**Kick-off: walking humanoid prototype, first series**

Two research labs will take our first robots, and their feedback decides what we build next. We need a bipedal humanoid robot prototype: headless, with two arms and simple grippers. The labs will develop walking and handling software on it. We plan 10 robots a year and expect changes between them.

What it has to do:

- 21 powered axes in legs, arms and waist. The grippers come on top.
- Walk untethered for at least 10 minutes, with sensing and computing on board.
- Stay up when someone pushes its chest with 14 N.
- Hold 2 kg in each hand at full stretch, with at least 700 mm from shoulder to fingertip.
- Grip objects up to 60 mm across, and keep hold of them if the power fails.

Limits:

- At most 1,700 mm tall, so that it fits under the labs' safety frames.
- At most 55 kg, so that two people can lift it.
- 48 V supply, which the labs' chargers and bench supplies already give.
- Dry indoor rooms with level floors.

Safety matters, because people will stand beside it. It must be possible to stop it at the robot and from across the room. The drives must be dead within 3 s, even if one part of the stop circuit has failed. It should not simply collapse from standing height. With the drives off, a raised arm must not come down on anyone.

The labs will do their own repairs, so a drive must come out with hand tools.

Cost: aim for 70,000 euros a robot in parts and workshop time. We have no money for tooling that ten robots can't pay back, or that the next change would scrap. Processes and suppliers are open.

The designer's answer:

**What the weight does to each joint**

I budget 42.2 kg. Adding up the assemblies gives about 48 kg, so I size for 48 kg plus 4 kg in the hands. Three cases govern the legs.

- Standing on one leg, the hip carries the trunk and arms 107 mm to the side and the other leg 214 mm away: (27.3 × 0.107 + 10.5 × 0.214 + 4 × 0.107) × 9.81 = 55 N m.
- In the bent stance the knee stands 102 mm ahead of the middle of the foot: 46 kg above the knee × 9.81 × 0.102 = 46 N m.
- Rising on one toe loads the foot pivot with 52 × 9.81 × 0.137 = 70 N m.

In the arm, 2 kg at the grip point, 785 mm from the shoulder, makes 15 N m. The arm itself brings this to an estimated 33 N m at either shoulder axis.

**Spending 21 axes**

Each leg gets hip roll, hip yaw, hip pitch, knee, ankle and foot pivot. Each arm gets two shoulder axes, twist and elbow. The waist takes the last one.

The alternative to the second pitch axis in the lower leg is an ankle that rolls sideways. With a sole 78 mm wide, that axis could never use more than 52 × 9.81 × 0.039 = 20 N m before the foot tips. I leave it out, so sideways balance comes from the hips and from where the robot steps. The price is that the sole can't follow a sideways slope.

**A hip axis tilted to save torque**

A level hip roll axis would see the full 55 N m, above the 52 N m rating of the size 20 strain wave gear. I raise the front of the axis by 30 degrees. The drive then carries 55 × cos 30 = 48 N m, and the bearing takes the rest. That is 8 % under the rating on estimated masses, to be worked out again from weighed parts. The gear is 160:1, with the motor in line.

**Motor beside the gear in the leg**

A motor in line with a 100:1 gear gives 0.54 × 100 × 0.71 = 38 N m, too little for the knee. A 160:1 gear would do, but the joint would grow to 148 mm wide. Instead, the motor lies parallel to the gear, 70.2 mm away, and a belt of 40 to 26 teeth joins them. The motor side then allows 59 N m, so the gear's 52 N m rating governs, with a peak of 107 N m. The top speed is 273 degrees a second. The joint is 125 mm wide.

Hip pitch, knee and ankle share this build. The gear's output bearing carries one side of the joint and a 6902 ball bearing in a cheek carries the other. A steel dowel with a polyurethane sleeve meets its stop 1.5 degrees past the joint's range.

**Lifting the foot drive off the floor**

The foot pivot is 38 mm above the floor. A 62 mm gear there would leave 7 mm below it, while sole, plate and load cell need 14 mm. I put the drive 74 mm further up the link and work the foot through a crank and pushrod. The heel lever is longer than the crank, which turns the gear's 70 N m peak into about 94 N m at the foot. A direct drive would have had nothing left over the toe case.

At the worst end of travel the rod's lever on the crank is 35.8 mm, so the rod sees 70 / 0.0358 = 2.0 kN. Its eyes carry that at 2,000 / (2 × 3 × 12) = 28 MPa, or 84 with a notch factor of 3, against 7075's fatigue strength of about 160.

**Shoulder brakes and self-locking hands**

Shoulder pitch has the large motor in line with the hip's 160:1 gear, rated 52 N m. Shoulder roll has a medium motor at 120:1, rated 31 N m. Both have spring-applied brakes of 0.32 N m on the motor shaft, which hold at least 0.32 × 160 = 51 N m and 0.32 × 120 = 38 N m at the joint. With a 100:1 gear, pitch would hold only 32 N m against the arm's 33. The brake is 39 mm across and doesn't fit the 38 mm motors of elbow and twist, so they go without.

Each gripper has a small motor, a Tr8x1.5 lead screw and a crosshead that swings two fingers. At 33 % efficiency the screw's friction angle is about 7.5 degrees against a lead angle of 3.8, so it locks itself. Rated thrust is 373 N, which gives 373 / 2 × 21.5 / 148 = 27 N at each fingertip. Two rubber faces then hold 2 kg from a friction of 0.36 upwards.

**Making ten a year without tools**

Castings would make lighter work of the beams and housings, but each needs a pattern, often one for each hand, and the next change scraps it. The cost aim rules that out. Structural pieces are milled, turned, laser-cut or sawn aluminium. Many of the loaded ones are 7075, such as leg beams, drive plates, leg cheeks and hip lugs. The others are 6061. Inside corners suit cutters of 3 to 12 mm. Motor caps and hip cowls are printed in PA12, because they have odd openings and carry little load.

Repetition saves more. Three motor sizes serve all 23 drives, and two gear sizes the 21 axes. One driver board fits every motor. The drive plate is symmetric, so one drawing serves six places.

**Bought parts and the torso**

Gears, frameless motor parts, bearings, belts, brakes, load cells, computer, depth camera and battery are bought. Two laser-cut 8 mm uprights, 168 mm apart inside, form the torso. The 144 mm wide battery slides in between them from behind.

**Power, cables and stopping**

The pack holds 10 Ah at 48 V behind a 30 A fuse. Nine fused cables, each with power and CAN, run from driver to driver. Saddles hold them on the links, and free loops between the saddles allow for joint travel. At full rated power and speed, an arm's five drives would draw 20 A through one cable, whose fuse and plugs are rated 15 A. So the drivers hold the arm joints to 150 degrees a second, which makes (52 + 31 + 23 + 31) N m × 2.62 rad/s / 0.71 / 48 V = 10.5 A, or 11 A with the gripper.

Two contactors in series feed the drives. The button on the back and a radio receiver each open both stop channels. The computer has 2 s to crouch, then the contactors open whatever it does.

**Order of assembly and service**

Motors are closed first, each with its board. The legs are built on their drives, then joined to the pelvis walls. Waist, torso frame and arms follow, then the battery, and the cables are plugged in last. Wave generators and pulleys sit on shaft flats with set screws, and motors plug in, so motor and gear part without a press. To take a whole leg drive off, the cheek has to come first, and its bearing sits tight on the pin. Hip yaw is the awkward one, as it lies within the leg's suspension.

**Check against the brief**

- 21 axes: met, with 12 in the legs, 8 in the arms and 1 in the waist.
- 10 minutes of walking: to be tested. The charge is enough, as 10 Ah / 30 A = 20 minutes even at the fuse's limit.
- Sensing and computing on board: met, with computer, depth camera, inertial sensor and load cells.
- 14 N push: to be tested. At 1.3 m it makes 18 N m, close to what the narrow sole resists, so recovery may need a step, still to be worked out.
- Reach of 700 mm: met, with 825 mm.
- 2 kg at full stretch: met by estimate at shoulder pitch, with 33 N m against 52 rated. Missed as a continuous load at shoulder roll, which sees up to an estimated 33 N m against 31 rated. It lifts on its 70 N m peak and parks on the brake. Shoulder roll must take the hip's 160:1 gear, which allows 0.43 × 160 × 0.71 = 49 N m, and the barrel has to grow to suit its 70 mm, with the top of the arm shell cut back to clear it.
- 60 mm objects: to be tested. They fit, as the tip pads open to 73 mm at their narrow end. But round such an object each pad leans about 13 degrees outward, so only friction, of at least tan 13 = 0.23, keeps it in.
- Grip without power: the screw locks itself, but how much grip remains as the pads' rubber relaxes is to be tested.
- Height: met with the arms down, 1,544 mm in the bent stance and 1,572 mm with straight legs. Raised arms reach above 2.2 m, so the controller must refuse any arm pose that would bring a part above 1,650 mm, a limit the model lacks so far.
- 55 kg: about 48 kg estimated, to be weighed. My own 42.2 kg budget is overrun.
- 48 V: met as nominal voltage. A full charge takes 13 × 4.2 = 54.6 V, so the labs must confirm that their chargers give it.
- Dry rooms, level floors: met. Nothing is weatherproof.
- Stop at the robot and from a distance, within 3 s, with one fault: met in the layout at 2 s, to be tested. The crouch is to be tested too, and the legs have no brakes, so the robot still needs its safety frame. Losing power while standing makes it collapse: a miss, unless the legs get brakes or the labs accept the frame, which is still to be settled. The manual must forbid live drives unless a slack sling ties the robot to that frame.
- Raised arm: missed in part. The shoulder brakes hold by estimate, with 51 N m at pitch and 38 at roll against 33, but the forearm can sink about the elbow and the twist axis. Elbow and twist need a smaller spring-applied brake that fits their 38 mm motors, its torque worked out for forearm and load. Room for the longer motors has to be found too, as the twist motor's plugs would move toward the cage head. The model has neither these brakes nor shoulder roll's larger gear yet, and no robot may go out without them.
- Drives out with hand tools: to be tested on the first robot. How to pull the cheek's bearing has to be worked out first.
- 70,000 euros: not costed, and quotes must settle it before release. Tool-free processes, shared drives and symmetric pieces serve it.

Three more weak spots remain. The yaw gear's output bearing carries the whole leg, and its tilting load must be checked with the gear's maker. A leg joint that is driven into its stop at peak torque puts 107 / 0.023 = 4.7 kN on the dowel, which overloads the cheek's bearing, so each driver must slow its joint toward the end of the range and push no further, which isn't in the model yet. And the cable to hip pitch and knee draws 2 × 52 N m × 4.76 rad/s / 0.71 / 48 V = 14.5 A at full rated power, against plugs rated 15 A. Motor and driver losses take it past that, so these joints need a speed limit like the arms'.

design.py (build123d, millimetres) builds the pieces and their assembly, and ends with product, the parts list, where each made piece names the folder of its shop programs. Its other words: bodies: what moves as one, the first standing still; joins: how the copies of a body hold; joints: a tree, each at 0 in the pose drawn; stops: copies that meet at the end of a range; loops: pins that close a linkage; couples: gears, screws, belts and cables; cables: drawn only; order: each copy with the way it comes from, and how far; show: about six seconds of the product at work; yearly: how many are made in a year; spec: the ratings, loads, sizes and flows of such a product; drives: what moves each axis; tools: tool points with their payload; balances: it walks, flies, swims or balances. Part 1 of 5:

FILE: design.py
"""Headless 21-axis biped with two grippers. Left-hand limbs are drawn; the right ones are their mirror image.
In every link x points outward, y to the back and z up the limb, and the origin lies on the joint above it."""
import math
from collections import defaultdict
from contextlib import contextmanager
from functools import cache
from typing import NamedTuple

from build123d import *


# ---------------------------------------------------------------- skeleton
FOOT_PIVOT_Z = 38
THIGH, SHIN, PASTERN = 267, 313, 205                    # hip to knee, knee to ankle, ankle to foot pivot
THIGH_LEAN, SHIN_LEAN, PASTERN_LEAN = -14, 17, 14       # the stance, from upright
HIP_X, HIP_Y = 107, -22                                 # yaw axis from the middle; pitch axis ahead of it
HIP_RING_Y, HIP_RING_Z, HIP_TILT = -52, 992, 30         # the oblique axis
WAIST_Y, WAIST_Z = 7, 1052
SHOULDER_X, SHOULDER_Y, SHOULDER_Z = 235, 4, 1403
UPPER_ARM = 337
ARM_SPREAD, ELBOW_BEND = 9, 9
HIP_Z = FOOT_PIVOT_Z + sum(n * math.cos(math.radians(a)) for n, a in ((THIGH, THIGH_LEAN), (SHIN, SHIN_LEAN), (PASTERN, PASTERN_LEAN)))

# ---------------------------------------------------------------- shop sizes
R3, R6, R10, R12 = 1.6, 3.2, 5.2, 6.2                   # inside corners are rounded for cutters of 3, 6, 10 and 12
PRESS, RUN, BOND = 0.035, 0.05, 0.06                    # on the diameter: interference (s6 in a reamed hole), running play, glue line
RETAINED = 0.03                                         # play of a seat that is set in retaining compound
PIN_HOLE = 4.05                                         # H12, for a spring pin ISO 8752 of 4
RACE_FIT = 0.008                                        # interference of a ball bearing's ring: k5 and N7
LEAD = 0.4                                              # lead-in chamfer
OVERRUN = 3                                             # degrees from the end of a range to its stop; a bumper meets its lug half way
# Every screw and set screw goes in with medium threadlocker
PITCH = {2: 0.4, 2.5: 0.45, 3: 0.5, 4: 0.7, 5: 0.8, 6: 1}
CLEARANCE = {2: 2.4, 2.5: 2.9, 3: 3.4, 4: 4.5, 5: 5.5, 6: 6.6}
COUNTERBORE = {2: 4.4, 2.5: 5.5, 3: 6.5, 4: 8, 5: 9.5, 6: 11}
CAP_HEAD = {2: (3.8, 1.5), 2.5: (4.5, 2), 3: (5.5, 2.5), 4: (7, 3), 5: (8.5, 4), 6: (10, 5)}      # ISO 4762: across, key
BUTTON_HEAD = {3: (5.7, 1.65, 2), 4: (7.6, 2.2, 2.5)}                                             # ISO 7380: across, high, key
X, Y, Z = Vector(1, 0, 0), Vector(0, 1, 0), Vector(0, 0, 1)
CUT, COMMON = Mode.SUBTRACT, Mode.INTERSECT
FLIP = Rot(180, 0, 0)
OUTWARD, INWARD = Rot(0, 90, 0), Rot(0, -90, 0) * Rot(0, 0, 180)        # z along +x or -x; x points down the limb


# ---------------------------------------------------------------- sketches and features
def outline(*corners):
    """A closed outline through corners (u, v) or (u, v, radius)."""
    points, bends = [Vector(c[0], c[1]) for c in corners], []
    for k, corner in enumerate(corners):
        here, radius = points[k], corner[2] if len(corner) > 2 else 0
        back, ahead = (points[k - 1] - here).normalized(), (points[(k + 1) % len(points)] - here).normalized()
        half = math.radians(back.get_angle(ahead)) / 2
        leg, rise = radius / math.tan(half), radius / math.sin(half) - radius
        bends.append((here + back * leg, here + (back + ahead).normalized() * rise if radius else None, here + ahead * leg))
    with BuildSketch() as sketch:
        with BuildLine():
            for (start, middle, end), following in zip(bends, bends[1:] + bends[:1]):
                if middle is not None:
                    ThreePointArc(start, middle, end)
                if (following[0] - end).length > 1e-6:
                    Line(end, following[0])
        make_face()
    return sketch.sketch


def rect(u0, u1, v0, v1, radius=0):
    (u0, u1), (v0, v1) = sorted((u0, u1)), sorted((v0, v1))
    return outline((u0, v0, radius), (u1, v0, radius), (u1, v1, radius), (u0, v1, radius))


def twin(*corners):
    """An outline that is symmetric about u = 0, from its right half."""
    return outline(*corners, *((-c[0], *c[1:]) for c in reversed(corners)))


def disc(d, u=0, v=0):
    with BuildSketch() as sketch:
        with Locations((u, v)):
            Circle(d / 2)
    return sketch.sketch


def blend(radius, *shapes):
    """The shapes as one sketch, with a fillet wherever two of them cross."""
    own = [v for shape in shapes for v in shape.vertices()]
    with BuildSketch() as sketch:
        for shape in shapes:
            add(shape)
        fillet([v for v in sketch.vertices() if all(v.distance(w) > 1e-4 for w in own)], radius)
    return sketch.sketch


def rounded(sketch, radius):
    """A pocket's outline, with every corner that a cutter can't reach into filled."""
    def sharp(corner):
        near = [corner + Vector(*polar(0.05, a)) for a in range(5, 360, 10)]
        return sum(sketch.faces()[0].is_inside(p) for p in near) < 17
    with BuildSketch() as pocket:
        add(sketch)
        fillet([v for v in pocket.vertices() if sharp(v.center())], radius)
    return pocket.sketch


def polar(radius, angle):
    return radius * math.cos(math.radians(angle)), radius * math.sin(math.radians(angle))


def extrude_x(sketch, x0, x1, mode=Mode.ADD):
    """The sketch is a side view: (y, z)."""
    extrude(Plane.YZ.offset(x0) * sketch, x1 - x0, dir=X, mode=mode)


def extrude_y(sketch, y0, y1, mode=Mode.ADD):
    """The sketch is a front view: (x, z)."""
    extrude(Plane.XZ.offset(-y0) * sketch, y1 - y0, dir=Y, mode=mode)


def extrude_z(sketch, z0, z1, mode=Mode.ADD):
    """The sketch is a plan: (x, y)."""
    extrude(Pos(0, 0, z0) * sketch, z1 - z0, dir=Z, mode=mode)


def revolve_z(*corners, mode=Mode.ADD):
    """Corners are (radius, z)."""
    revolve(Plane.XZ * outline(*corners), Axis.Z, mode=mode)


def seat_bore(frame, d, floor, mouth):
    """A bore with a lead-in at its mouth."""
    r, lead = d / 2, math.copysign(LEAD, mouth - floor)
    add(frame * revolve(Plane.XZ * outline((0, floor), (r, floor), (r, mouth - lead), (r + LEAD, mouth), (0, mouth)), Axis.Z, mode=Mode.PRIVATE), mode=CUT)


def bevel(builder, axis, size, *ends):
    """Chamfers the rim of the lowest (0) or highest (-1) face along the axis."""
    chamfer([edge for end in ends for edge in builder.faces().sort_by(axis)[end].outer_wire().edges()], size)


def other_hand(part):
    with BuildPart() as piece:
        add(mirror(part, Plane.XZ, mode=Mode.PRIVATE))
    return piece.part


class Screws(NamedTuple):
    """A set of like screws. Each place lies under a head, with z pointing out of it; grip is what the screw clamps, sink its counterbore."""
    d: float
    length: float
    grip: float
    places: list
    sink: float = 0
    button: bool = False

    def at(self, frame):
        return self._replace(places=[frame * place for place in self.places])


def row(d, length, grip, facing, points, **more):
    return Screws(d, length, grip, [Location(Plane(point, z_dir=facing)) for point in points], **more)


def circle(d, length, grip, pcd, count, z, start=0, down=False, **more):
    return Screws(d, length, grip, [Pos(*polar(pcd / 2, start + k * 360 / count), z) * (FLIP if down else Pos()) for k in range(count)], **more)


def drill(screws, *corners):
    cutter = revolve(Plane.XZ * outline(*corners), Axis.Z, mode=Mode.PRIVATE)
    add([place * cutter for place in screws.places], mode=CUT)


def clearance_holes(*sets):
    for s in sets:
        r, wide = CLEARANCE[s.d] / 2, COUNTERBORE[s.d] / 2
        head = [(r, 0), (wide, 0), (wide, s.sink), (0, s.sink)] if s.sink else [(r, 0.5), (0, 0.5)]
        drill(s, (0, -s.grip - 0.5), (r, -s.grip - 0.5), *head)


def tapped_holes(*sets, through=0):
    """Blind holes run on past the screw's tip and end in the drill's point; through gives the wall that a hole passes."""
    for s in sets:
        r, core, mouth = s.d / 2, (s.d - PITCH[s.d]) / 2, 0.5 - s.grip
        thread = -s.length - 2 * PITCH[s.d]
        floor = thread - 2 * PITCH[s.d]
        end = [(r, -s.grip - through), (0, -s.grip - through)] if through else [(r, thread), (core, thread), (core, floor), (0, floor - core / math.tan(math.radians(70)))]
        drill(s, (0, mouth), (r, mouth), *end)


def pin_holes(*sets, beyond=1):
    """For spring pins, which are listed like screws; the same cut serves both pieces that a pin passes."""
    for s in sets:
        drill(s, (0, s.sink + 1), (PIN_HOLE / 2, s.sink + 1), (PIN_HOLE / 2, -s.length - beyond), (0, -s.length - beyond))


def threads(*sets):
    """The tapped holes of a bought unit."""
    return [{"male": False, "d": s.d, "pitch": PITCH[s.d], "from": list((p * Pos(0, 0, -s.grip)).position), "to": list((p * Pos(0, 0, -s.length - 2 * PITCH[s.d])).position)} for s in sets for p in s.places]


# ---------------------------------------------------------------- standard parts
SHAFT_BEARING, THRUST_BEARING, IDLER_BEARING = (8, 10.6, 16, 5), (8, 12.5, 22, 7), (15, 19.2, 28, 7)      # 688, 608 and 6902: bore, between the rings, outside, width
PILOT_BEARING = (6, 8.2, 13, 5)                                         # 686
WAVE_SPRING = (12.2, 15.7, 0.2)                                         # for a bearing of 16: inside, outside, thickness
STOP_PIN, BUMPER = (8, 18), (11, 6)                                     # diameter and length of the dowel, and of the sleeve on it
STOP_BORE = 7.98                                                        # P7, so that the dowel is tight
BUMPER_REACH = 23                                                       # from the joint's axis
CLAMP_EAR, CLAMP_FOOT, CLAMP_WALL = 4.5, 2, 1                           # from the screw to the first cable; thicknesses
SLEEVE = (2.8, 4.5, 10)                                                 # lines a hole that a sensor's lead passes: bore, outside, length
E_CLIP = (6, 12, 0.7)                                                   # DIN 6799: groove, outside, thickness
SHAFT_SEAT, IDLER_SEAT = SHAFT_BEARING[2] - RACE_FIT, IDLER_BEARING[2] - RACE_FIT


@cache
def make_screw(d, length, button=False):
    with BuildPart() as piece:
        if button:
            across, high, key = BUTTON_HEAD[d]
            head = [(across / 2, 0), (across / 2, 0.15 * high), (0.36 * across, 0.72 * high), (0.22 * across, high)]
        else:
            (across, key), high = CAP_HEAD[d], d
            head = [(across / 2, 0), (across / 2, 0.9 * d), (0.45 * across, d)]
        revolve_z((0, -length), (d / 2, -length), (d / 2, 0), *head, (0, high))
        with BuildSketch(Plane.XY.offset(high)):
            RegularPolygon(key / 2, 6, major_radius=False)
        extrude(amount=-0.55 * high, mode=CUT)
    return piece.part


@cache
def make_ring(inside, outside, width):
    with BuildPart() as piece:
        extrude_z(disc(outside) - disc(inside) if inside else disc(outside), 0, width)
    return piece.part


def ball_row(bearing, gap):
    """The balls are drawn as a ridge on the inner ring, which runs in the outer ring's groove."""
    r, middle, rise = bearing[1] / 2 + gap, bearing[3] / 2, min(0.8, bearing[0] / 10) + gap / 2
    return [(r, 0), (r, middle - rise), (r + rise, middle), (r, middle + rise), (r, bearing[3])]


def make_inner_ring(bearing):
    with BuildPart() as piece:
        revolve_z((bearing[0] / 2, 0), *ball_row(bearing, 0), (bearing[0] / 2, bearing[3]))
    return piece.part


def make_outer_ring(bearing):
    with BuildPart() as piece:
        revolve_z((bearing[2] / 2, 0), *ball_row(bearing, 0.05), (bearing[2] / 2, bearing[3]))
    return piece.part


def make_set_screw(d, length):
    with BuildPart() as piece:
        revolve_z((0, 0), (d / 2, 0), (d / 2, LEAD - length), (d / 2 - LEAD, -length), (0, -length))
    return piece.part


def make_dowel(d, length):
    with BuildPart() as piece:
        extrude_z(disc(d), 0, length)
        bevel(piece, Axis.Z, LEAD, 0, -1)
    return piece.part


def make_spring_pin(length):
    r, inside = (PIN_HOLE + PRESS) / 2, 1.25
    with BuildPart() as piece:
        revolve_z((inside, 0), (r - 0.3, 0), (r, -0.7), (r, 0.7 - length), (r - 0.3, -length), (inside, -length))
        extrude_z(rect(0, 2 * r, -0.2, 0.2), -length, 0, CUT)
    return piece.part


def make_e_clip():
    groove, outside, thick = E_CLIP
    with BuildPart() as piece:
        extrude_z(disc(outside) - disc(groove) - outline((0, 2.6), (outside, 4.6), (outside, -4.6), (0, -2.6)), 0, thick)
    return piece.part


def make_wave_spring():
    """It is drawn 0.2 into the bearing that it presses on."""
    inside, outside, thick = WAVE_SPRING
    crests = [(4 * k, k % 2 * (SPRING_GAP + 0.2 - thick)) for k in range(-2, 3)]
    with BuildPart() as piece:
        with BuildSketch(Plane.XZ):
            with BuildLine():
                under, over = (Spline([(x, z + dz) for x, z in crests], tangents=[(1, 0)] * len(crests)) for dz in (0, thick))
                for end in (0, 1):
                    Line(under @ end, over @ end)
            make_face()
        extrude(amount=outside, both=True)
        extrude_z(disc(outside) - disc(inside), -1, 2, COMMON)
    return piece.part


class Clamp(NamedTuple):
    """A screwed saddle whose tie holds cables side by side. Its screw stands at the origin of place, and the cables run along y."""
    place: Location
    cables: tuple

    @property
    def screw(self):
        return Screws(3, 8, CLAMP_FOOT, [self.place * Pos(0, 0, CLAMP_FOOT)], button=True)

    def lane(self, k):
        return (self.place * Pos(CLAMP_EAR + sum(self.cables[:k]) + self.cables[k] / 2, 0, CLAMP_WALL + max(self.cables) / 2)).position


def clamp(point, facing, toward, *cables):
    return Clamp(Location(Plane(point, toward, facing)), cables)


def make_cable_clamp(wide, high):
    with BuildPart() as piece:
        extrude_y(rect(CLAMP_EAR - CLAMP_WALL, CLAMP_EAR + wide + CLAMP_WALL, 0, high + 2 * CLAMP_WALL, high / 2), -4, 4)
        extrude_z(rect(-4, CLAMP_EAR + high / 2, -4, 4), 0, CLAMP_FOOT)
        extrude_y(rect(CLAMP_EAR, CLAMP_EAR + wide, CLAMP_WALL, CLAMP_WALL + high, high / 2), -4, 4, CUT)
        extrude_z(disc(CLEARANCE[3]), 0, CLAMP_FOOT, CUT)
    return piece.part


# ---------------------------------------------------------------- motors: z = 0 is the face that they are screwed on
class Motor(NamedTuple):
    name: str
    outside: float
    stator: float
    air_gap: float      # the diameter at which it lies
    rated: float        # N m
    peak: float


LARGE_MOTOR, MEDIUM_MOTOR, SMALL_MOTOR = Motor("Large", 54, 50, 30, 0.54, 1.75), Motor("Medium", 50, 46, 28, 0.43, 1.4), Motor("Small", 42, 38, 23, 0.27, 0.89)
MOTOR_RPM = 7000                            # at 48 V
SHIELD_FIT = 0.08                           # interference of the end shield in the housing
SEAT = 8                                    # the plate between a motor and its gear
MOTOR_WALL, MOTOR_PILOT, PILOT_LENGTH, MOTOR_LENGTH = 6, 22, 3.5, 51
STACK = (-24, -10)
WINDING = 3
GROOVES = (-14, -22)                        # rings round the housing, 2 wide
SHIELD_Z, SHIELD_RIM, SHIELD_ROOM, BOARD_Z = -28.5, -33, -36, -39
SPRING_GAP = 1                              # the rear bearing slides in its seat, on a wave spring
BRAKE_D, BRAKE_LENGTH = 39, 15              # a brake lies between the windings and the shield, and makes the motor so much longer
BRAKE_DISC, BRAKE_FLAT = (25, -40.5, -31.5), 4.4
SHAFT_D, SHAFT_FLAT, SHAFT_TIP, SHAFT_END = 8, 3.5, 22, -36.5
ROTOR_BORE, SHAFT_COLLAR, BEARING_LIP = 12, 10.4, 14
MAGNET = (6, 2.5)
DRIVER_D, BOARD = 38, 1.6
WIRE_HOLE, WIRE_R, SUPPLY_ANGLES = 1.6, 16.8, (19, 6.5)         # plated holes in the driver board: plus and minus of each socket
PHASE_X, PHASE_Y = 7.2, (8.2, 1.6, -5)                          # and the motor's phases
LEAD_HOLES = [polar(15.5, a) for a in (135, -135)]      # the leads of motor and brake pass the shield here
HEAT_LAND, HEAT_GAP, HEAT_PAD = (9, 14), 0.8, (22, 1)           # the bridge's heat goes through a pad into this land of the shield
CAP_FLOOR, CAP_WALL, CAP_BOSS = 1.2 - MOTOR_LENGTH, 1.2, 6.4
SOCKET_X, SOCKET_Y, SOCKET = (7.5, 21.5), 8.3, (15.6, 5.5)      # two XT30(2+2) sockets in the cap: the limb's cable comes in and goes on
SOCKET_Z, NOTCH_Z = CAP_FLOOR + SOCKET[1] / 2, BOARD_Z - BOARD - 1
PLUG_LENGTH, FUSED_PLUG_LENGTH, PLUG_HIGH, PLUG_NOSE = 10, 15, 8, 5
MOTOR_SCREWS = circle(3, 10, 4.5, 31, 4, 4.5, start=45, sink=3.5)
CAP_SCREWS = circle(2, 10, 5, 31, 2, BOARD_Z - 5, start=90, down=True, sink=MOTOR_LENGTH + BOARD_Z - 5)
BRAKE_SCREWS = circle(2, 10, 5.5, 33, 2, SHIELD_Z - 5.5, down=True, sink=2)


def shaft_hole():
    return disc(SHAFT_D + RETAINED) & rect(-SHAFT_D, SHAFT_FLAT + RETAINED / 2, -SHAFT_D, SHAFT_D)


def make_motor_housing(m, brake=0):
    r, inside, seat, pilot, rim = m.outside / 2, (m.stator + BOND) / 2, SHAFT_SEAT / 2, (MOTOR_PILOT - RUN) / 2, SHIELD_RIM - brake
    with BuildPart() as piece:
        revolve_z((BEARING_LIP / 2, PILOT_LENGTH), (pilot - LEAD, PILOT_LENGTH), (pilot, PILOT_LENGTH - LEAD), (pilot, 0), (r - LEAD, 0), (r, -LEAD),
                  (r, rim), (inside + LEAD, rim), (inside, rim + LEAD), (inside, STACK[1]), (inside - 1, STACK[1]), (inside - 1, -MOTOR_WALL),
                  (seat + LEAD, -MOTOR_WALL), (seat, LEAD - MOTOR_WALL), (seat, -1), (BEARING_LIP / 2, -1))
        for z in GROOVES:
            extrude_z(disc(m.outside + 2) - disc(m.outside - 1.2), z, z - 2, CUT)
        tapped_holes(MOTOR_SCREWS, through=MOTOR_WALL)
    return piece.part


def make_end_shield(m):
    """A puller grips it by the step at its rim."""
    r, spigot, seat, lip = m.outside / 2, (m.stator + BOND + SHIELD_FIT) / 2, (SHAFT_BEARING[2] + RETAINED) / 2, WAVE_SPRING[0] / 2
    floor, room = SHIELD_Z - SHAFT_BEARING[3] - SPRING_GAP, m.outside - 5
    with BuildPart() as piece:
        revolve_z((seat + LEAD, SHIELD_Z), (spigot - LEAD, SHIELD_Z), (spigot, SHIELD_Z - LEAD), (spigot, SHIELD_RIM), (r - 0.8, SHIELD_RIM), (r - 0.8, SHIELD_RIM - 2), (r, SHIELD_RIM - 2), (r, BOARD_Z),
                  (lip, BOARD_Z), (lip, floor), (seat, floor), (seat, SHIELD_Z - LEAD))
        posts = [rect(-CAP_BOSS / 2, CAP_BOSS / 2, s * 12.3, s * m.outside, CAP_BOSS / 2) for s in (1, -1)]
        for x0, x1 in ((-r, HEAT_LAND[0]), (HEAT_LAND[1], r)):          # room under the board
            extrude_z(rounded((disc(room) & rect(x0, x1, -r, r)) - posts, R3), BOARD_Z + HEAT_GAP, SHIELD_ROOM, CUT)
        extrude_z(rounded(disc(room + 0.4) - posts, R3), BOARD_Z, BOARD_Z + HEAT_GAP, CUT)
        tapped_holes(CAP_SCREWS)
        for place in LEAD_HOLES:
            extrude_z(disc(3.4, *place), BOARD_Z, SHIELD_Z, CUT)
        if m.stator > BRAKE_D:
            clearance_holes(BRAKE_SCREWS)
    return piece.part


def make_heat_pad():
    """It is drawn as sold, 0.2 thicker than its gap."""
    with BuildPart() as piece:
        extrude_z(rect(*HEAT_LAND, -HEAT_PAD[0] / 2, HEAT_PAD[0] / 2), BOARD_Z, BOARD_Z + HEAT_PAD[1])
    return piece.part


def socket_section(wide, high, radius=0):
    return rect(-wide / 2, wide / 2, SOCKET_Z - high / 2, SOCKET_Z + high / 2, radius)


def socket_mouth():
    """Its two cut corners key the plug."""
    return twin((6.8, SOCKET_Z - 1.9), (6.8, SOCKET_Z + 0.7), (5.6, SOCKET_Z + 1.9))


def make_motor_cap(m):
    r, end, front, ledge = m.outside / 2, -MOTOR_LENGTH, SOCKET_X[1] - 1, SOCKET_Z + PLUG_HIGH / 2 + 0.5
    half, wide = SOCKET_Y + SOCKET[0] / 2 + CAP_WALL, SOCKET[0] + 0.2
    with BuildPart() as piece:
        revolve_z((r, BOARD_Z), (r, end + 1), (r - 1, end), (0, end), (0, CAP_FLOOR), (r - 1.5, CAP_FLOOR), (r - 1.5, BOARD_Z))
        extrude_z(disc(m.outside - 1) & rect(front - CAP_WALL, r, -r, r), end + 1, ledge + CAP_WALL)
        extrude_z(rect(SOCKET_X[0] - CAP_WALL, front, -half, half), end, ledge - 0.4)
        extrude_z(rect(front, r + 1, -r, r), end, ledge, CUT)                  # room for the plugs
        for y in (SOCKET_Y, -SOCKET_Y):
            extrude_x(Pos(y, 0.1) * socket_section(wide, SOCKET[1] + 0.2), *SOCKET_X, CUT)
            extrude_x(Pos(y, 0) * socket_section(13, 4), 0, SOCKET_X[0], CUT)  # for the socket's leads
        extrude_z(rect(-m.outside, 0, -2, 2), NOTCH_Z - 2, BOARD_Z, CUT)       # for the encoder's lead
        for place in CAP_SCREWS.places:     # bosses that clamp the driver board
            extrude_z(disc(CAP_BOSS, 0, place.position.Y), end + 1, BOARD_Z - BOARD)
        clearance_holes(CAP_SCREWS)
    return piece.part


def make_driver_socket():
    with BuildPart() as piece:
        extrude_x(socket_section(*SOCKET), *SOCKET_X)
        extrude_x(socket_mouth(), SOCKET_X[1] - PLUG_NOSE - 1, SOCKET_X[1], CUT)
    return piece.part


def make_cable_plug(length=PLUG_LENGTH):
    with BuildPart() as piece:
        extrude_x(socket_mouth(), SOCKET_X[1] - PLUG_NOSE, SOCKET_X[1])
        extrude_x(socket_section(SOCKET[0], PLUG_HIGH, 2), SOCKET_X[1], SOCKET_X[1] + length)
    return piece.part


def make_motor_shaft(brake=0):
    r, collar, seat = SHAFT_D / 2, SHAFT_COLLAR / 2, (ROTOR_BORE - BOND) / 2
    journal, pocket, shoulder, end = r + RACE_FIT / 2, (MAGNET[0] + BOND) / 2, SHIELD_Z - brake, SHAFT_END - brake
    with BuildPart() as piece:
        revolve_z((0, SHAFT_TIP), (r - LEAD, SHAFT_TIP), (r, SHAFT_TIP - LEAD), (r, 0), (journal, -1), (journal, -MOTOR_WALL), (collar, -MOTOR_WALL), (collar, -7), (7, -7), (7, STACK[1]),
                  (seat, STACK[1]), (seat, STACK[0] - 1), (collar, STACK[0] - 2), (collar, shoulder), (journal, shoulder), (journal, end + 0.3), (r - 0.3, end),
                  (pocket, end), (pocket, end + MAGNET[1]), (0, end + MAGNET[1]))
        extrude_z(rect(SHAFT_FLAT, SHAFT_D, -r, r), SEAT + WAVE_Z[0], SHAFT_TIP, CUT)
        if brake:
            extrude_z(rect(BRAKE_FLAT, SHAFT_D, -r, r), shoulder, SHIELD_Z - 1, CUT)
    return piece.part


def make_stator(m):
    with BuildPart() as piece:
        extrude_z(disc(m.stator) - disc(m.air_gap), *STACK)
        extrude_z(disc(m.stator - 3) - disc(m.air_gap + 2), STACK[0] - WINDING, STACK[1] + WINDING)
    return piece.part


def make_rotor(m):
    return make_ring(ROTOR_BORE, m.air_gap - 0.8, STACK[1] - STACK[0])


def make_brake_coil():
    """Magnet body, springs, armature and pressure plate. The motor's leads pass in its two slots."""
    d, low, high = BRAKE_DISC
    with BuildPart() as piece:
        extrude_z(disc(BRAKE_D) - disc(SHAFT_BEARING[2] + 1), SHIELD_Z - BRAKE_LENGTH, SHIELD_Z)
        extrude_z(disc(d + 1), low - 0.2, high + 0.2, CUT)
        for place in LEAD_HOLES:
            extrude_z(Rot(0, 0, math.degrees(math.atan2(place[1], place[0]))) * rect(13.8, BRAKE_D, -2, 2, 2), SHIELD_Z - BRAKE_LENGTH, SHIELD_Z, CUT)
        tapped_holes(BRAKE_SCREWS.at(Pos(0, 0, -BRAKE_LENGTH)))
    return piece.part


def make_brake_disc():
    """Friction disc and hub; it slides on the shaft's flat."""
    d, low, high = BRAKE_DISC
    with BuildPart() as piece:
        extrude_z(disc(d) - (disc(SHAFT_COLLAR + RUN) & rect(-d, BRAKE_FLAT + RUN / 2, -d, d)), low, high)
    return piece.part


def make_driver_board():
    with BuildPart() as piece:
        extrude_z(disc(DRIVER_D), 0, BOARD)
        for place in CAP_SCREWS.places:
            extrude_z(disc(2.2, 0, place.position.Y), 0, BOARD, CUT)
        for place in [polar(WIRE_R, s * a) for s in (1, -1) for a in SUPPLY_ANGLES] + [(PHASE_X, y) for y in PHASE_Y]:
            extrude_z(disc(WIRE_HOLE, *place), 0, BOARD, CUT)
    return piece.part


# ---------------------------------------------------------------- strain wave gears: z = 0 is the back of the case, on the seat plate
class Gear(NamedTuple):
    name: str
    size: int
    ratio: int
    d: float
    length: float
    cup: float          # the flexspline's pitch diameter
    output: float
    output_pcd: float
    output_holes: int
    case_pcd: float
    case_screw: float
    spigot: float
    rated: float        # N m
    peak: float
    rpm: float          # the most that its input bears


# The gearing is a long-cup component set, whose circular spline (70 and 60 across) is the back of the case. A thin crossed roller ring lies round the cup.
LARGE_GEAR, SMALL_GEAR = Gear("Large", 20, 100, 70, 38, 50.8, 46, 34, 10, 62, 4, 54, 52, 107, 6500), Gear("Small", 17, 120, 62, 30, 43.2, 38, 28, 8, 56, 3, 48, 31, 70, 7300)
HIP_GEAR = LARGE_GEAR._replace(name="Hip", ratio=160, peak=120)
GEAR_EFFICIENCY = 0.71
SPIGOT, RECESS, NOSE = 1.5, 2, 5.5          # the case's spigot, the hub's recess, how far the output stands out
WAVE_Z, WAVE_SCREW_Z, CUP_WALL = (1, 14), 11.5, 0.8
PILOT_Z, END_FLOAT = 23.5, 0.2              # a belt-driven input shaft has its second bearing here, in the output


def case_screws(g, sink=0):
    return circle(g.case_screw, 14 if g.case_screw == 3 else 16, SEAT, g.case_pcd, 6, -SEAT, start=30, down=True, sink=sink)


def output_screws(g, grip, sink=0):
    return circle(4, 4 * round(grip / 4) + 8, grip, g.output_pcd, g.output_holes, g.length + grip, start=180 / g.output_holes, sink=sink)


def gear_seat(frame, g, sink=0):
    seat_bore(frame, g.spigot + RUN, -SPIGOT, 0)
    clearance_holes(case_screws(g, sink).at(frame))


def drive_seat(frame, g, sink=0):
    """A gear on one side of a plate and its motor on the other."""
    gear_seat(frame, g, sink)
    seat_bore(frame, MOTOR_PILOT, 0, -SEAT)
    clearance_holes(MOTOR_SCREWS.at(frame * Pos(0, 0, -SEAT)))


def output_seat(frame, g, screws):
    seat_bore(frame, g.output + RUN, g.length, g.length - RECESS)
    clearance_holes(screws.at(frame))


def make_gear_case(g):
    """Circular spline and the outer ring of the crossed roller bearing."""
    r, inside, front, race = g.d / 2, (g.cup + 0.1) / 2, g.length - NOSE, g.length - NOSE - 5
    with BuildPart() as piece:
        revolve_z((inside, -SPIGOT), (g.spigot / 2, -SPIGOT), (g.spigot / 2, 0), (r, 0), (r, 11), (r - 1, 11), (r - 1, 13), (r, 13), (r, race - 4), (r - 2, race - 4), (r - 2, race - 2), (r, race - 2),
                  (r, front - 1), (r - 1, front), (inside, front), (inside, race + 3.03), (inside + 3.03, race), (inside, race - 3.03))
        tapped_holes(case_screws(g))
    return piece.part


def make_gear_output(g):
    """Flexspline cup and the inner ring of the crossed roller bearing."""
    r, cup, race, shoulder, floor = g.output / 2, g.cup / 2, g.length - NOSE - 5, g.length - NOSE - 0.5, g.length - 14
    seat, lip = (PILOT_BEARING[2] - RACE_FIT) / 2, PILOT_Z + PILOT_BEARING[3]
    with BuildPart() as piece:
        revolve_z((cup - CUP_WALL, WAVE_Z[0]), (cup, WAVE_Z[0]), (cup, race - 3), (cup + 3, race), (cup, race + 3), (cup, shoulder), (r, shoulder), (r, g.length - LEAD), (r - LEAD, g.length), (0, g.length),
                  (0, lip + 0.7), (5, lip + 0.7), (5, lip), (seat, lip), (seat, floor + LEAD), (seat + LEAD, floor), (cup - CUP_WALL, floor))
        tapped_holes(output_screws(g, 4))
    return piece.part


def make_wave_generator(g):
    """Its hub is an Oldham coupling, so that it centres itself in the cup. The hub stops on the end of the shaft's flat."""
    with BuildPart() as piece:
        extrude_z(disc(g.cup - 2 * CUP_WALL - 0.1), WAVE_Z[0], WAVE_Z[0] + 8)
        extrude_z(disc(18), *WAVE_Z)
        extrude_z(shaft_hole(), *WAVE_Z, CUT)
        extrude_x(disc(PULLEY_SCREW[0], 0, WAVE_SCREW_Z), 0, 9, CUT)
    return piece.part


def make_encoder_ring(g):
    return make_ring(g.output + BOND, g.output + 4, 2.5)


def make_encoder_head():
    with BuildPart() as piece:
        extrude_z(rect(0, 7, -5, 5, 1), 0, 2.8)
    return piece.part


# ---------------------------------------------------------------- belt stage: HTD 3M, 9 wide
BELT_PITCH, BELT_WIDTH, GEAR_TEETH, MOTOR_TEETH = 3, 9, 40, 26
LEG_CENTRES, ELBOW_CENTRES = 70.2, 61.1     # for belts of 240 and 222
PULLEY_Z, PULLEY_WIDTH = SEAT + 3.5, 12
TENSION = 1.5                               # the motor slides so far each way; a key reaches its screws past the pulley
PULLEY_SCREW = (3, 5)


def pulley_d(teeth):
    return teeth * BELT_PITCH / math.pi - 0.76


def make_pulley(teeth):
    d = pulley_d(teeth)
    with BuildPart() as piece:
        with BuildSketch():
            Circle(d / 2)
            with PolarLocations(d / 2 - 0.3, teeth):
                Circle(0.9, mode=CUT)
        extrude(amount=PULLEY_WIDTH)
        for z in (0, PULLEY_WIDTH - 1):
            extrude_z(disc(d + 3), z, z + 1)
        extrude_z(shaft_hole(), 0, PULLEY_WIDTH, CUT)
        extrude_x(disc(PULLEY_SCREW[0], 0, PULLEY_WIDTH / 2), 0, d, CUT)
    return piece.part


def make_belt(centres):
    def loop(thick):
        big, small = pulley_d(GEAR_TEETH) / 2 + thick, pulley_d(MOTOR_TEETH) / 2 + thick
        angle = math.degrees(math.acos((big - small) / centres))
        (a, b), (c, d) = polar(big, angle), polar(small, angle)
        return disc(2 * big) + disc(2 * small, centres) + outline((a, -b), (centres + c, -d), (centres + c, d), (a, b))
    with BuildPart() as piece:
        extrude_z(loop(1.4) - loop(0), 0, BELT_WIDTH)
    return piece.part


def make_input_shaft():
    """It runs in a 688 in the plate and a 686 in the gear's output; a shoulder toward each takes the wave generator's thrust."""
    r, collar, end, pilot, tip = SHAFT_D / 2, SHAFT_COLLAR / 2, -SHAFT_TIP, (PILOT_BEARING[0] - RETAINED) / 2, PILOT_Z + PILOT_BEARING[3]
    journal, shoulder = r + RACE_FIT / 2, PILOT_Z - END_FLOAT
    with BuildPart() as piece:
        revolve_z((0, tip), (pilot - LEAD, tip), (pilot, tip - LEAD), (pilot, shoulder), (r - LEAD, shoulder), (r, shoulder - LEAD), (r, WAVE_Z[0]), (collar, WAVE_Z[0]), (collar, -SPIGOT), (journal, -SPIGOT),
                  (journal, 0.5 - SEAT), (r, -SEAT - 0.5), (r, end + LEAD), (r - LEAD, end), (0, end))
        for span in ((WAVE_Z[0], shoulder), (end, -PULLEY_Z)):
            extrude_z(rect(SHAFT_FLAT, SHAFT_D, -r, r), *span, CUT)
    return piece.part


def belt_plate_seats(x, g, centres):
    """In a plate whose inner face lies at x: the gear's seat with the input bearing, and the motor's slots."""
    frame = Pos(x, 0, 0) * INWARD
    gear_seat(frame, g)
    seat_bore(frame, SHAFT_SEAT, -SPIGOT - SHAFT_BEARING[3], -SPIGOT)
    extrude_x(disc(BEARING_LIP), x, x + SEAT, CUT)
    extrude_x(disc(g.case_pcd - 11) - disc(22), x + SEAT / 2, x + SEAT, CUT)

    def slot(d, y, z):
        return rect(y - d / 2, y + d / 2, z - d / 2 - TENSION, z + d / 2 + TENSION, d / 2)
    extrude_x(slot(MOTOR_PILOT, 0, -centres), x, x + SEAT, CUT)
    for place in MOTOR_SCREWS.places:
        y, z = place.position.Y, place.position.X - centres
        extrude_x(slot(CLEARANCE[3], y, z), x, x + SEAT, CUT)
        extrude_x(slot(COUNTERBORE[3], y, z), x + MOTOR_SCREWS.grip, x + SEAT, CUT)


IDLER_SPIGOT = (12, 12)


def make_idler_pin(collar):
    """z = 0 lies on the hub; the collar spans the gap to the cheek."""
    r, spigot, tip = (IDLER_BEARING[0] + RACE_FIT) / 2, (IDLER_SPIGOT[0] + PRESS) / 2, collar + IDLER_BEARING[3] + 2
    with BuildPart() as piece:
        revolve_z((4, -IDLER_SPIGOT[1]), (spigot - LEAD, -IDLER_SPIGOT[1]), (spigot, LEAD - IDLER_SPIGOT[1]), (spigot, 0), (9.5, 0), (9.5, collar), (r, collar), (r, tip - 1), (r - 1, tip), (4, tip))
    return piece.part


def idler_seat(outer, inner, ring):
    seat_bore(OUTWARD, IDLER_SEAT, inner - IDLER_BEARING[3], inner)
    extrude_x(disc(24), outer, inner, CUT)
    extrude_x(disc(ring), outer, outer + 1.5, CUT)


# ---------------------------------------------------------------- legs: hip pitch, knee and ankle share one build; x is from the robot's middle
CHEEK_X, HUB_X, PLATE_X, COVER_X = (54, 65), (66.5, 107), (143, 151), (169, 179)
FRONT, LEG_HALF, BEAM_BACK, HUB_R = -37, 33, 17, 32
BRACKET_Z = (-163, -100)
FOOT_DRIVE_Z, FOOT_SEAT_X, CRANK = -131, 101, 46
THIGH_BEAM_X = 72
BRIDGE_Z = (-228, -216)
GRILLE_Y, GRILLE_Z = (-32.5, -24), (-82, -38)
SPACER_Y, SPACER_Z, SPACER_SPIGOT = 27, -106, (7, 4)    # the spigots of the cover's spacers locate the drive plate on its link: diameter, and depth in the link
HIP_PITCH_RANGE, KNEE_RANGE, ANKLE_RANGE = (-90, 90), (0, 135), (-30, 10)       # from the straight leg
LEG_GEAR = Pos(PLATE_X[0], 0, 0) * INWARD
FOOT_GEAR = Pos(FOOT_SEAT_X, 0, FOOT_DRIVE_Z) * INWARD
HUB_WEB, HUB_BOSS = 8, 18
HUB_SCREWS = output_screws(LARGE_GEAR, HUB_WEB)
COVER_SCREWS = row(4, 45, 30, X, [(PLATE_X[0] + 30, y, SPACER_Z) for y in (-SPACER_Y, SPACER_Y)], sink=6)
PLATE_SCREWS = row(4, 16, SEAT, X, [(PLATE_X[1], y, -156) for y in (-SPACER_Y, SPACER_Y)])
BRACKET_FLOOR, BEAM_WALL = 4, 3
BRACKET_SCREWS = row(5, 12, BRACKET_FLOOR, X, [(HUB_X[1] + BRACKET_FLOOR, y, z) for y in (-15, 8) for z in (-120, -145)])
BRACKET_PINS = row(4, 12, BRACKET_FLOOR, X, [(HUB_X[1] + BRACKET_FLOOR, y, -132) for y in (-25, 11)])
BRIDGE_SCREW = row(4, 12, BEAM_WALL, -X, [(HUB_X[1] - BEAM_WALL, -8, sum(BRIDGE_Z) / 2)])
CHEEK_SCREWS = row(5, 16, 5.5, -X, [(CHEEK_X[1] - 5.5, y, z) for y in (-10, 10) for z in (-107, -132)], sink=5.5)
ANKLE_CHEEK_SCREWS = row(4, 14, 6, -X, [(CHEEK_X[1] - 6, y, z) for y, z in ((-27, -106), (-27, -158), (-12, -170), (12, -170))], sink=5)
GRILLE_SCREWS = [(-28.2, z) for z in (-43, -51)]
GRILLE_OUTER = row(3, 14, SEAT, X, [(PLATE_X[1], *p) for p in GRILLE_SCREWS])
GRILLE_INNER = row(3, 14, 7.5, -X, [(CHEEK_X[1] - 7.5, *p) for p in GRILLE_SCREWS], sink=3.5)
CRANK_X, ROD_X, ROD_PIN, ROD_EYE = (66, 73), (82, 94), (8, 28), 8
FORK_X, FORK_GAP = (75.5, 100.5), (ROD_X[0] - 0.2, ROD_X[1] + 0.2)      # crank and heel each take the pushrod in a fork
PIN_SCREW_X = (FORK_X[0] + FORK_GAP[0]) / 2
HEEL_PIN, CRANK_RANGE = (63, 8), (-28, 28)              # the crank turns 1.35 times as far as the foot, which swings 20 each way
CRANK_STOPS = [polar(31, s * 59) for s in (1, -1)]      # from the crank's axis
ROD_BUSH, GROMMET = 10, 6.6
CRANK_SCREWS = output_screws(SMALL_GEAR, 5)
FOOT_X, FOOT_Y, FOOT_Z, SOLE = (66, 150), (-150, 72), (-35.5, -11), 3
LUG, LUG_R, FOOT_PIN, INSTEP = 11, 16, 12, -34
NOSE_X = (FOOT_X[0] + LUG + 1.5, FOOT_X[1] - LUG - 1.5)
BUSH = (16, 20, 14, 1.4)                                # outside, collar, length, collar's thickness
BUSH_BORE = FOOT_PIN + 2 * RUN                          # it closes by 0.03 as the bush is pressed in
FOOT_PIN_SCREW = (4, 8)
LOAD_CELL, LOAD_CELLS = (16, 7), [(x, y) for x in (FOOT_X[0] + 13, FOOT_X[1] - 13) for y in (FOOT_Y[0] + 13, FOOT_Y[1] - 13)]
SOLE_PLATE_Z, SKIRT = (SOLE - FOOT_PIVOT_Z, SOLE - FOOT_PIVOT_Z + 4), 2.5       # the plate lies in the foot's skirt and touches only the four cells
LOAD_CELL_Z, FOOT_ROOF = SOLE_PLATE_Z[1], SOLE_PLATE_Z[1] + 1
SOLE_SCREWS = row(3, 8, 4, -Z, [(x, y, SOLE_PLATE_Z[0]) for x, y in LOAD_CELLS], button=True)
HEEL = Rot(-PASTERN_LEAN, 0, 0) * Pos(0, *HEEL_PIN)
ROD = Vector(0, CRANK, PASTERN + FOOT_DRIVE_Z) - HEEL.position          # from the heel to the crank
THIGH_CLAMP, SHIN_CLAMP = clamp((132, LEG_HALF, -128.5), Y, Z, 8), clamp((132, LEG_HALF, -136.5), Y, Z, 8, 8)
STRUT_CLAMP, SHIN_BEAM_CLAMP = clamp((PLATE_X[0] - 1, 3, -198), X, -Y, 8, 8), clamp((80, BEAM_BACK, -212), Y, -X, 8)
ANKLE_CLAMP, SENSOR_CLAMP = clamp((sum(CHEEK_X) / 2, LEG_HALF + 1, -42), Y, -X, 8), clamp((117, LEG_HALF, -156), Y, X, 4)


def both_faces(screws):
    """The same holes at the front and at the back, for a piece that serves both legs."""
    return screws._replace(places=screws.places + [Pos(0, -2 * p.position.Y, 0) * p for p in screws.places])


def hub(z, span, top=HUB_R - BEAM_WALL):
    """The end of a link that the next gear's output is screwed to. It is hollow round the idler pin's boss, with a lug for the cheek's bumper past each end of the span."""
    r, past = HUB_R - BEAM_WALL, OVERRUN / 2 + math.degrees(math.asin(BUMPER[0] / 2 / BUMPER_REACH))
    hollow, thick = (disc(2 * r), 4.5) if top == r else (twin((r, -r, r), (r, top)), top)
    lugs = [Rot(0, 0, end + s * past - 90) * rect(21, 2 * r, 0, s * thick) for end, s in zip(span, (-1, 1))]
    extrude_x(Pos(0, z) * (rounded(hollow - lugs, R10) - disc(HUB_BOSS)), CHEEK_X[1], HUB_X[1] - RECESS - HUB_WEB, CUT)
    output_seat(Pos(0, 0, z) * LEG_GEAR, LARGE_GEAR, HUB_SCREWS)
    extrude_x(disc(IDLER_SPIGOT[0], 0, z), HUB_X[0], HUB_X[1], CUT)


def spacer_holes(floor):
    for y in (-SPACER_Y, SPACER_Y):
        extrude_x(disc(SPACER_SPIGOT[0], y, SPACER_Z), floor, PLATE_X[1], CUT)


def plate_seat():
    """Where the drive plate lies on a link."""
    tapped_holes(COVER_SCREWS, PLATE_SCREWS)
    spacer_holes(PLATE_X[0] - SPACER_SPIGOT[1] - 0.5)


def make_drive_plate():
    with BuildPart() as piece:
        extrude_x(twin((LEG_HALF, BRACKET_Z[0], 6), (LEG_HALF, -30, 20), (36, -20, 20), (36, 36, 36)), *PLATE_X)
        bevel(piece, Axis.X, 1, -1)
        belt_plate_seats(PLATE_X[0], LARGE_GEAR, LEG_CENTRES)
        for window in ((-29, 29, FOOT_DRIVE_Z - 26, FOOT_DRIVE_Z + 26, 22), (-22, 22, -52, -38, R10), (-29, -17.5, -98, -57, R10), (17.5, 29, -98, -57, R10), (-13, 13, -101, -89, R10)):
            extrude_x(rect(*window), *PLATE_X, CUT)
        spacer_holes(PLATE_X[0])
        clearance_holes(PLATE_SCREWS, both_faces(GRILLE_OUTER))
    return piece.part


def make_belt_cover():
    inner, outer, knee, tip = *COVER_X, -128, -166
    with BuildPart() as piece:
        extrude_x(twin((32.5, -200), (32.5, -4, 26)), 150, outer)
        bevel(piece, Axis.X, 2, -1)
        extrude_y(outline((inner, 0), (inner, knee, 10), (158, tip), (162, tip), (outer, knee + 5), (outer, 0)), -40, 40, COMMON)
        extrude_x(disc(42, 0, -36), outer - 2, outer, CUT)
        extrude_x(disc(24, 0, -36), outer - 5, outer, CUT)
        extrude_x(disc(11, 0, -36), inner, outer, CUT)
        extrude_x(rect(-14, 14, -98, -68, R6), outer - 2, outer, CUT)
        extrude_x(twin((20, -123, R12), (20, -99, 3), (29.5, -99, R12), (29.5, -7, 23)) - disc(28, 0, -36), inner, inner + 6.5, CUT)
        clearance_holes(COVER_SCREWS)
    return piece.part


def make_cover_spacer():
    bore, spigot, top, end = CLEARANCE[4] / 2, (SPACER_SPIGOT[0] - RETAINED) / 2, COVER_X[0] - PLATE_X[1], -SEAT - SPACER_SPIGOT[1]
    with BuildPart() as piece:
        revolve_z((bore, top), (5, top), (5, 0), (spigot, 0), (spigot, end + LEAD), (spigot - LEAD, end), (bore, end))
    return piece.part


def make_left_grille():
    left, right = CHEEK_X[1], PLATE_X[0]
    with BuildPart() as piece:
        extrude_y(rect(left, right, *GRILLE_Z, 2), *GRILLE_Y)
        extrude_x(rect(-28.5, 0, -90, -56), left, right, CUT)       # room for the motor
        for x0, x1 in ((81, 103), (110, 127)):
            extrude_y(rect(x0, x1, -52, -42, R6), *GRILLE_Y, CUT)
        for x0, x1 in ((69, 78), (82, 103), (110, 122), (126, 139)):
            extrude_y(rect(x0, x1, -78, -59, R6), *GRILLE_Y, CUT)
        tapped_holes(GRILLE_OUTER, GRILLE_INNER)
    return piece.part


def make_right_grille():
    return other_hand(make_left_grille())


def cheek_faces(low):
    """Bearing seat, two recesses outside, and the pocket inside."""
    idler_seat(*CHEEK_X, 46)
    for z0, z1 in ((-60, -34), (low + 4, -68)):
        extrude_x(rect(-15, 15, z0, z1, R10), CHEEK_X[0], CHEEK_X[0] + 1.5, CUT)
    pocket = twin((30, low, R10), (30, -57, R10), (23, -57), (23, -37), (30, -37, R10), (30, 30, 30))
    extrude_x(pocket - blend(R10, disc(35), disc(16, 0, -BUMPER_REACH)), CHEEK_X[0] + 3, CHEEK_X[1], CUT)
    extrude_x(disc(STOP_BORE, 0, -BUMPER_REACH), *CHEEK_X, CUT)


def make_leg_cheek():
    with BuildPart() as piece:
        extrude_x(twin((19, -141, 6), (LEG_HALF, -116, 10), (LEG_HALF, LEG_HALF, LEG_HALF)), *CHEEK_X)
        bevel(piece, Axis.X, 2, 0)
        cheek_faces(-99)
        extrude_x(rect(-20, 20, -125.5, -113.5, R10), CHEEK_X[0] + 3, CHEEK_X[1], CUT)
        clearance_holes(CHEEK_SCREWS, both_faces(GRILLE_INNER._replace(sink=4)))
    return piece.part


def make_left_ankle_cheek():
    with BuildPart() as piece:
        extrude_x(twin((22, -178, 5), (LEG_HALF + 1, -164, 8), (LEG_HALF + 1, LEG_HALF + 1, LEG_HALF + 1)), *CHEEK_X)
        bevel(piece, Axis.X, 2, 0)
        cheek_faces(-100)
        extrude_x(Pos(0, FOOT_DRIVE_Z) * rounded(disc(58) & rect(-30, 8, -30, 30), R10), CHEEK_X[0] + 3, CHEEK_X[1], CUT)
        for y, z in CRANK_STOPS:
            extrude_x(disc(STOP_BORE, y, FOOT_DRIVE_Z + z), *CHEEK_X, CUT)
        extrude_x(disc(40, 0, FOOT_DRIVE_Z), *CHEEK_X, CUT)         # the crank's screws turn in here
        clearance_holes(ANKLE_CHEEK_SCREWS, GRILLE_INNER)
        tapped_holes(ANKLE_CLAMP.screw)
    return piece.part


def make_right_ankle_cheek():
    return other_hand(make_left_ankle_cheek())


def beam_side(length, *top):
    return outline((FRONT, 36 - length, 10), (-HUB_R, 22 - length, 10), (-HUB_R, -length - HUB_R, HUB_R), (HUB_R, -length - HUB_R, HUB_R), (HUB_R, 16 - length, 25),
                   (BEAM_BACK, 36 - length, 10), (BEAM_BACK, BRACKET_Z[1], 3), *top)


def beam_pockets(front, ribs):
    """From the inner side; the floor is thicker where the bracket's screws go in."""
    back, floor = BEAM_BACK - BEAM_WALL, HUB_X[1] - BEAM_WALL
    for y, z0, z1 in ((front, -126.5, -113), (FRONT, ribs[0], -137.5)):
        extrude_x(rect(y + BEAM_WALL, back, z0, z1, R10), CHEEK_X[1], HUB_X[1] - 8, CUT)
    extrude_x(rect(FRONT + BEAM_WALL, back, ribs[0], -151, R10), CHEEK_X[1], floor, CUT)
    for high, low in zip(ribs, ribs[1:]):
        extrude_x(rect(FRONT + BEAM_WALL, back, low, high - BEAM_WALL, R10), CHEEK_X[1], floor, CUT)
    extrude_x(outline((2, BRACKET_Z[1] + 1), (BEAM_BACK + 1, BRACKET_Z[1] + 1), (BEAM_BACK + 1, -115)), 88, HUB_X[1], CUT)       # room for the motor's plug
    tapped_holes(BRACKET_SCREWS, through=8)
    pin_holes(BRACKET_PINS)
    tapped_holes(CHEEK_SCREWS)

def make_left_thigh_beam():
    with BuildPart() as piece:
        extrude_x(beam_side(THIGH, (-LEG_HALF, BRACKET_Z[1], R10), (-LEG_HALF, -84), (FRONT, -84)), CHEEK_X[1], HUB_X[1])
        extrude_x(outline((-45, 34 - THIGH), (40, 34 - THIGH), (40, -140), (-20, -140), (-20, -80), (-45, -80)), CHEEK_X[1], THIGH_BEAM_X, CUT)
        extrude_x(rect(-45, 45, -THIGH - 40, 35 - THIGH), CHEEK_X[1], HUB_X[0], CUT)
        beam_pockets(FRONT, (-183, 33 - THIGH))
        hub(-THIGH, KNEE_RANGE)
        extrude_x(rect(-24, 4, -208, -190, R10), THIGH_BEAM_X, HUB_X[1], CUT)
        extrude_y(disc(13, 90, -114), FRONT, FRONT + 2, CUT)
        for x, z, deep in ((80, -244, 7), (99, -244, 7), (80, -255, 7), (99, -255, 7), (80, -227, 2), (99, -227, 2), (97, -194, BEAM_WALL)):
            extrude_y(disc(4.5, x, z), FRONT, FRONT + deep, CUT)
        clearance_holes(BRIDGE_SCREW)
    return piece.part


def make_right_thigh_beam():
    return other_hand(make_left_thigh_beam())


def make_left_shin_beam():
    with BuildPart() as piece:
        extrude_x(beam_side(SHIN, (-LEG_HALF + 5, BRACKET_Z[1]), (-LEG_HALF + 5, -118, R10), (FRONT, -118, 2)), CHEEK_X[1], HUB_X[1])
        extrude_x(rect(-45, 45, -SHIN - 40, 46 - SHIN), CHEEK_X[1], HUB_X[0], CUT)
        beam_pockets(-LEG_HALF + 5, (-187, -233, 33 - SHIN))
        hub(-SHIN, ANKLE_RANGE)
        for z0, z1 in ((-228, -208), (-272, -241)):
            extrude_x(rect(-19, -1, z0, z1, 8), CHEEK_X[1], HUB_X[1], CUT)
        for x, z in ((76, -288), (97, -288), (76, -300), (97, -300)):
            extrude_y(disc(4.5, x, z), FRONT, FRONT + 7, CUT)
        for x in (78, 95):
            extrude_y(disc(4.5, x, -272), FRONT, FRONT + 2, CUT)
        tapped_holes(SHIN_BEAM_CLAMP.screw, through=BEAM_WALL)
    return piece.part


def make_right_shin_beam():
    return other_hand(make_left_shin_beam())


def bracket_block(saddle):
    """Between a beam and the drive plate."""
    extrude_y(rect(HUB_X[1], PLATE_X[0], *BRACKET_Z), -LEG_HALF, LEG_HALF)
    extrude_x(outline((17, -160, 8), (27, -144, 10), (27, -118, 10), (17, -103, 8), (-17, -103, 8), (-30, -120, 10), (-30, -144, 10), (-19, -160, 8)), HUB_X[1] + BRACKET_FLOOR, PLATE_X[0], CUT)
    clearance_holes(BRACKET_SCREWS)
    pin_holes(BRACKET_PINS)
    plate_seat()
    extrude_x(rect(22, 45, -126, -90, R10), HUB_X[1], 123, CUT)         # room for the motor's cable
    tapped_holes(saddle.screw, through=LEG_HALF - 27)


def make_left_thigh_gusset():
    inner, outer, strut = HUB_X[1], PLATE_X[0] - 1, 131
    with BuildPart() as piece:
        extrude_y(outline((inner, BRACKET_Z[0]), (158, BRACKET_Z[0], 2), (158, -150, R12), (COVER_X[0], -126, 3), (COVER_X[0], -84, 2), (138, -84, 2), (125, -108, R12), (inner, -108)), FRONT, -LEG_HALF)
        bracket_block(THIGH_CLAMP)
        extrude_y(rect(inner, outer, BRIDGE_Z[0], BRACKET_Z[0]) - rect(inner - 10, strut, BRIDGE_Z[1], BRACKET_Z[0], R12), -8, 8)
        extrude_y(rect(inner, outer, *BRIDGE_Z), -30, 14)
        tapped_holes(BRIDGE_SCREW, STRUT_CLAMP.screw)
        extrude_y(disc(4.5, 156, -112), FRONT, -LEG_HALF, CUT)
    return piece.part


def make_right_thigh_gusset():
    return other_hand(make_left_thigh_gusset())


def make_left_shin_bracket():
    inner, toe = HUB_X[1], -205
    with BuildPart() as piece:
        extrude_y(outline((inner, toe), (130, toe, 3), (COVER_X[0], -142, 3), (COVER_X[0], -118), (inner, -118)), FRONT, -LEG_HALF)
        bracket_block(SHIN_CLAMP)
        extrude_y(outline((inner, toe), (130, toe, 3), (PLATE_X[0], -184), (PLATE_X[0], BRACKET_Z[0]), (inner, BRACKET_Z[0])), -LEG_HALF, BEAM_BACK)
        extrude_y(outline((inner + 3, toe + 3, R12), (128, toe + 3, R12), (140, -183, R12), (140, -167, R12), (inner + 3, -167, R12)), -LEG_HALF + 2, BEAM_BACK, CUT)
        for x0, x1, z in ((120, 160, -146), (120, 150, -164), (116, 138, -181)):         # grooves across the face
            extrude_y(rect(x0, x1, z - 1.7, z + 1.7, 1.7), FRONT, FRONT + 1.5, CUT)
        for x, z in ((118, -133), (114, -172)):
            extrude_y(disc(4.5, x, z), FRONT, FRONT + 2.5, CUT)
        tapped_holes(SENSOR_CLAMP.screw)
    return piece.part


def make_right_shin_bracket():
    return other_hand(make_left_shin_bracket())


def make_left_lower_link():
    """Face plate, the foot drive's seat and the nose for the foot pin, in one."""
    inner, outer, low = CHEEK_X[1], PLATE_X[0], -PASTERN - 14
    with BuildPart() as piece:
        extrude_x(outline((FRONT, -168, 12), (-12, low + 2, 12), (13, low + 2, 12), (22, -172, R12 + 2), (LEG_HALF, -162, 2), (LEG_HALF, BRACKET_Z[1]), (FRONT, BRACKET_Z[1])), inner, outer)
        extrude_y(outline((inner, -178), (NOSE_X[0], -178), (NOSE_X[0], low - 5), (inner, low - 5)), -40, 40, CUT)
        extrude_y(outline((outer, -178), (NOSE_X[1], -178), (NOSE_X[1], low - 5), (outer, low - 5)), -40, 40, CUT)
        extrude_y(outline((inner, BRACKET_Z[1]), (inner, -92), (inner + 7, -85), (130, -85), (136, -91), (136, BRACKET_Z[1])), FRONT, -LEG_HALF)
        extrude_y(outline((outer, -146), (158, -146, 2), (COVER_X[0], -128, 3), (COVER_X[0], -108), (outer, -108)), FRONT, -LEG_HALF)
        extrude_x(disc(65, 0, FOOT_DRIVE_Z) + rect(-19, 45, FOOT_DRIVE_Z, -90) + rect(0, 45, FOOT_DRIVE_Z - 32.5, FOOT_DRIVE_Z), inner, FOOT_SEAT_X, CUT)
        extrude_x(disc(64, 0, FOOT_DRIVE_Z) + rect(0, 45, FOOT_DRIVE_Z - 19, FOOT_DRIVE_Z + 19) + rect(-20, 20, FOOT_DRIVE_Z, -90), FOOT_SEAT_X + SEAT, outer, CUT)
        drive_seat(FOOT_GEAR, SMALL_GEAR)
        extrude_y(rect(82, 134, -194, -167, R10), -20, 40, CUT)
        extrude_x(disc(BUSH[0], 0, -PASTERN), *NOSE_X, CUT)
        for x0, x1, z0, z1 in ((78, 92, -152, -122), (98, 110, -160, -108), (116, 128, -150, -124)):       # recesses in the face
            extrude_y(rect(x0, x1, z0, z1, 5.5), FRONT, FRONT + 1, CUT)
        extrude_y(disc(9, 96, -96), FRONT, FRONT + 2, CUT)
        for x, z in ((84, -112), (122, -114), (76, -162), (132, -160)):
            extrude_y(disc(3.4, x, z), FRONT, FRONT + 2, CUT)
        for x in (100, 116):
            extrude_y(disc(4.5, x, -188), FRONT, -20, CUT)
        plate_seat()
        tapped_holes(ANKLE_CHEEK_SCREWS, SENSOR_CLAMP.screw)
    return piece.part


def make_right_lower_link():
    return other_hand(make_left_lower_link())


def pin_screw_hole(y, z):
    extrude_y(disc(PULLEY_SCREW[0], PIN_SCREW_X, z), y, y + ROD_EYE + 1, CUT)


def make_crank():
    # crank and pushrod lie behind the face plate
    arm = outline((0, -11), (CRANK + ROD_EYE, -ROD_EYE, ROD_EYE - 1), (CRANK + ROD_EYE, ROD_EYE, ROD_EYE - 1), (0, 11))
    with BuildPart() as piece:
        extrude_x(blend(R10, disc(46), arm), *CRANK_X)
        extrude_x(arm & rect(SMALL_GEAR.d / 2 + 1, 2 * CRANK, -20, 20), CRANK_X[1], FORK_X[1])
        extrude_x(rect(CRANK - ROD_EYE - 1, 2 * CRANK, -20, 20), *FORK_GAP, CUT)
        output_seat(Pos(0, 0, -FOOT_DRIVE_Z) * FOOT_GEAR, SMALL_GEAR, CRANK_SCREWS)
        extrude_x(disc(ROD_PIN[0], CRANK), CRANK_X[0], FORK_X[1], CUT)
        pin_screw_hole(CRANK, 0)
    return piece.part


def make_pushrod():
    length = ROD.length
    with BuildPart() as piece:
        extrude_x(blend(6, disc(2 * ROD_EYE), disc(2 * ROD_EYE, 0, -length), rect(-3.5, 3.5, -length, 0)), *ROD_X)
        for z in (0, -length):
            extrude_x(disc(ROD_BUSH, 0, z), *ROD_X, CUT)
    return piece.part


def make_rod_bush():
    return make_ring(ROD_PIN[0] + 0.02, ROD_BUSH + 0.03, ROD_X[1] - ROD_X[0])        # ISO 3547, as sold


def make_rod_pin():
    """z = 0 lies under its head. A set screw in the fork seats in the flat."""
    r, end, flat = (ROD_PIN[0] - RETAINED) / 2, -ROD_PIN[1], PIN_SCREW_X - FORK_X[1]
    with BuildPart() as piece:
        revolve_z((0, end), (r - LEAD, end), (r, end + LEAD), (r, 0), (5.5, 0), (5.5, 1.5), (5, 2), (0, 2))
        extrude_z(rect(SHAFT_FLAT, ROD_PIN[0], -r, r), flat - 1.7, flat + 1.7, CUT)
    return piece.part


def sole_outline(inset):
    return rect(FOOT_X[0] + inset, FOOT_X[1] - inset, FOOT_Y[0] + inset, FOOT_Y[1] - inset, R10 + SKIRT - inset)
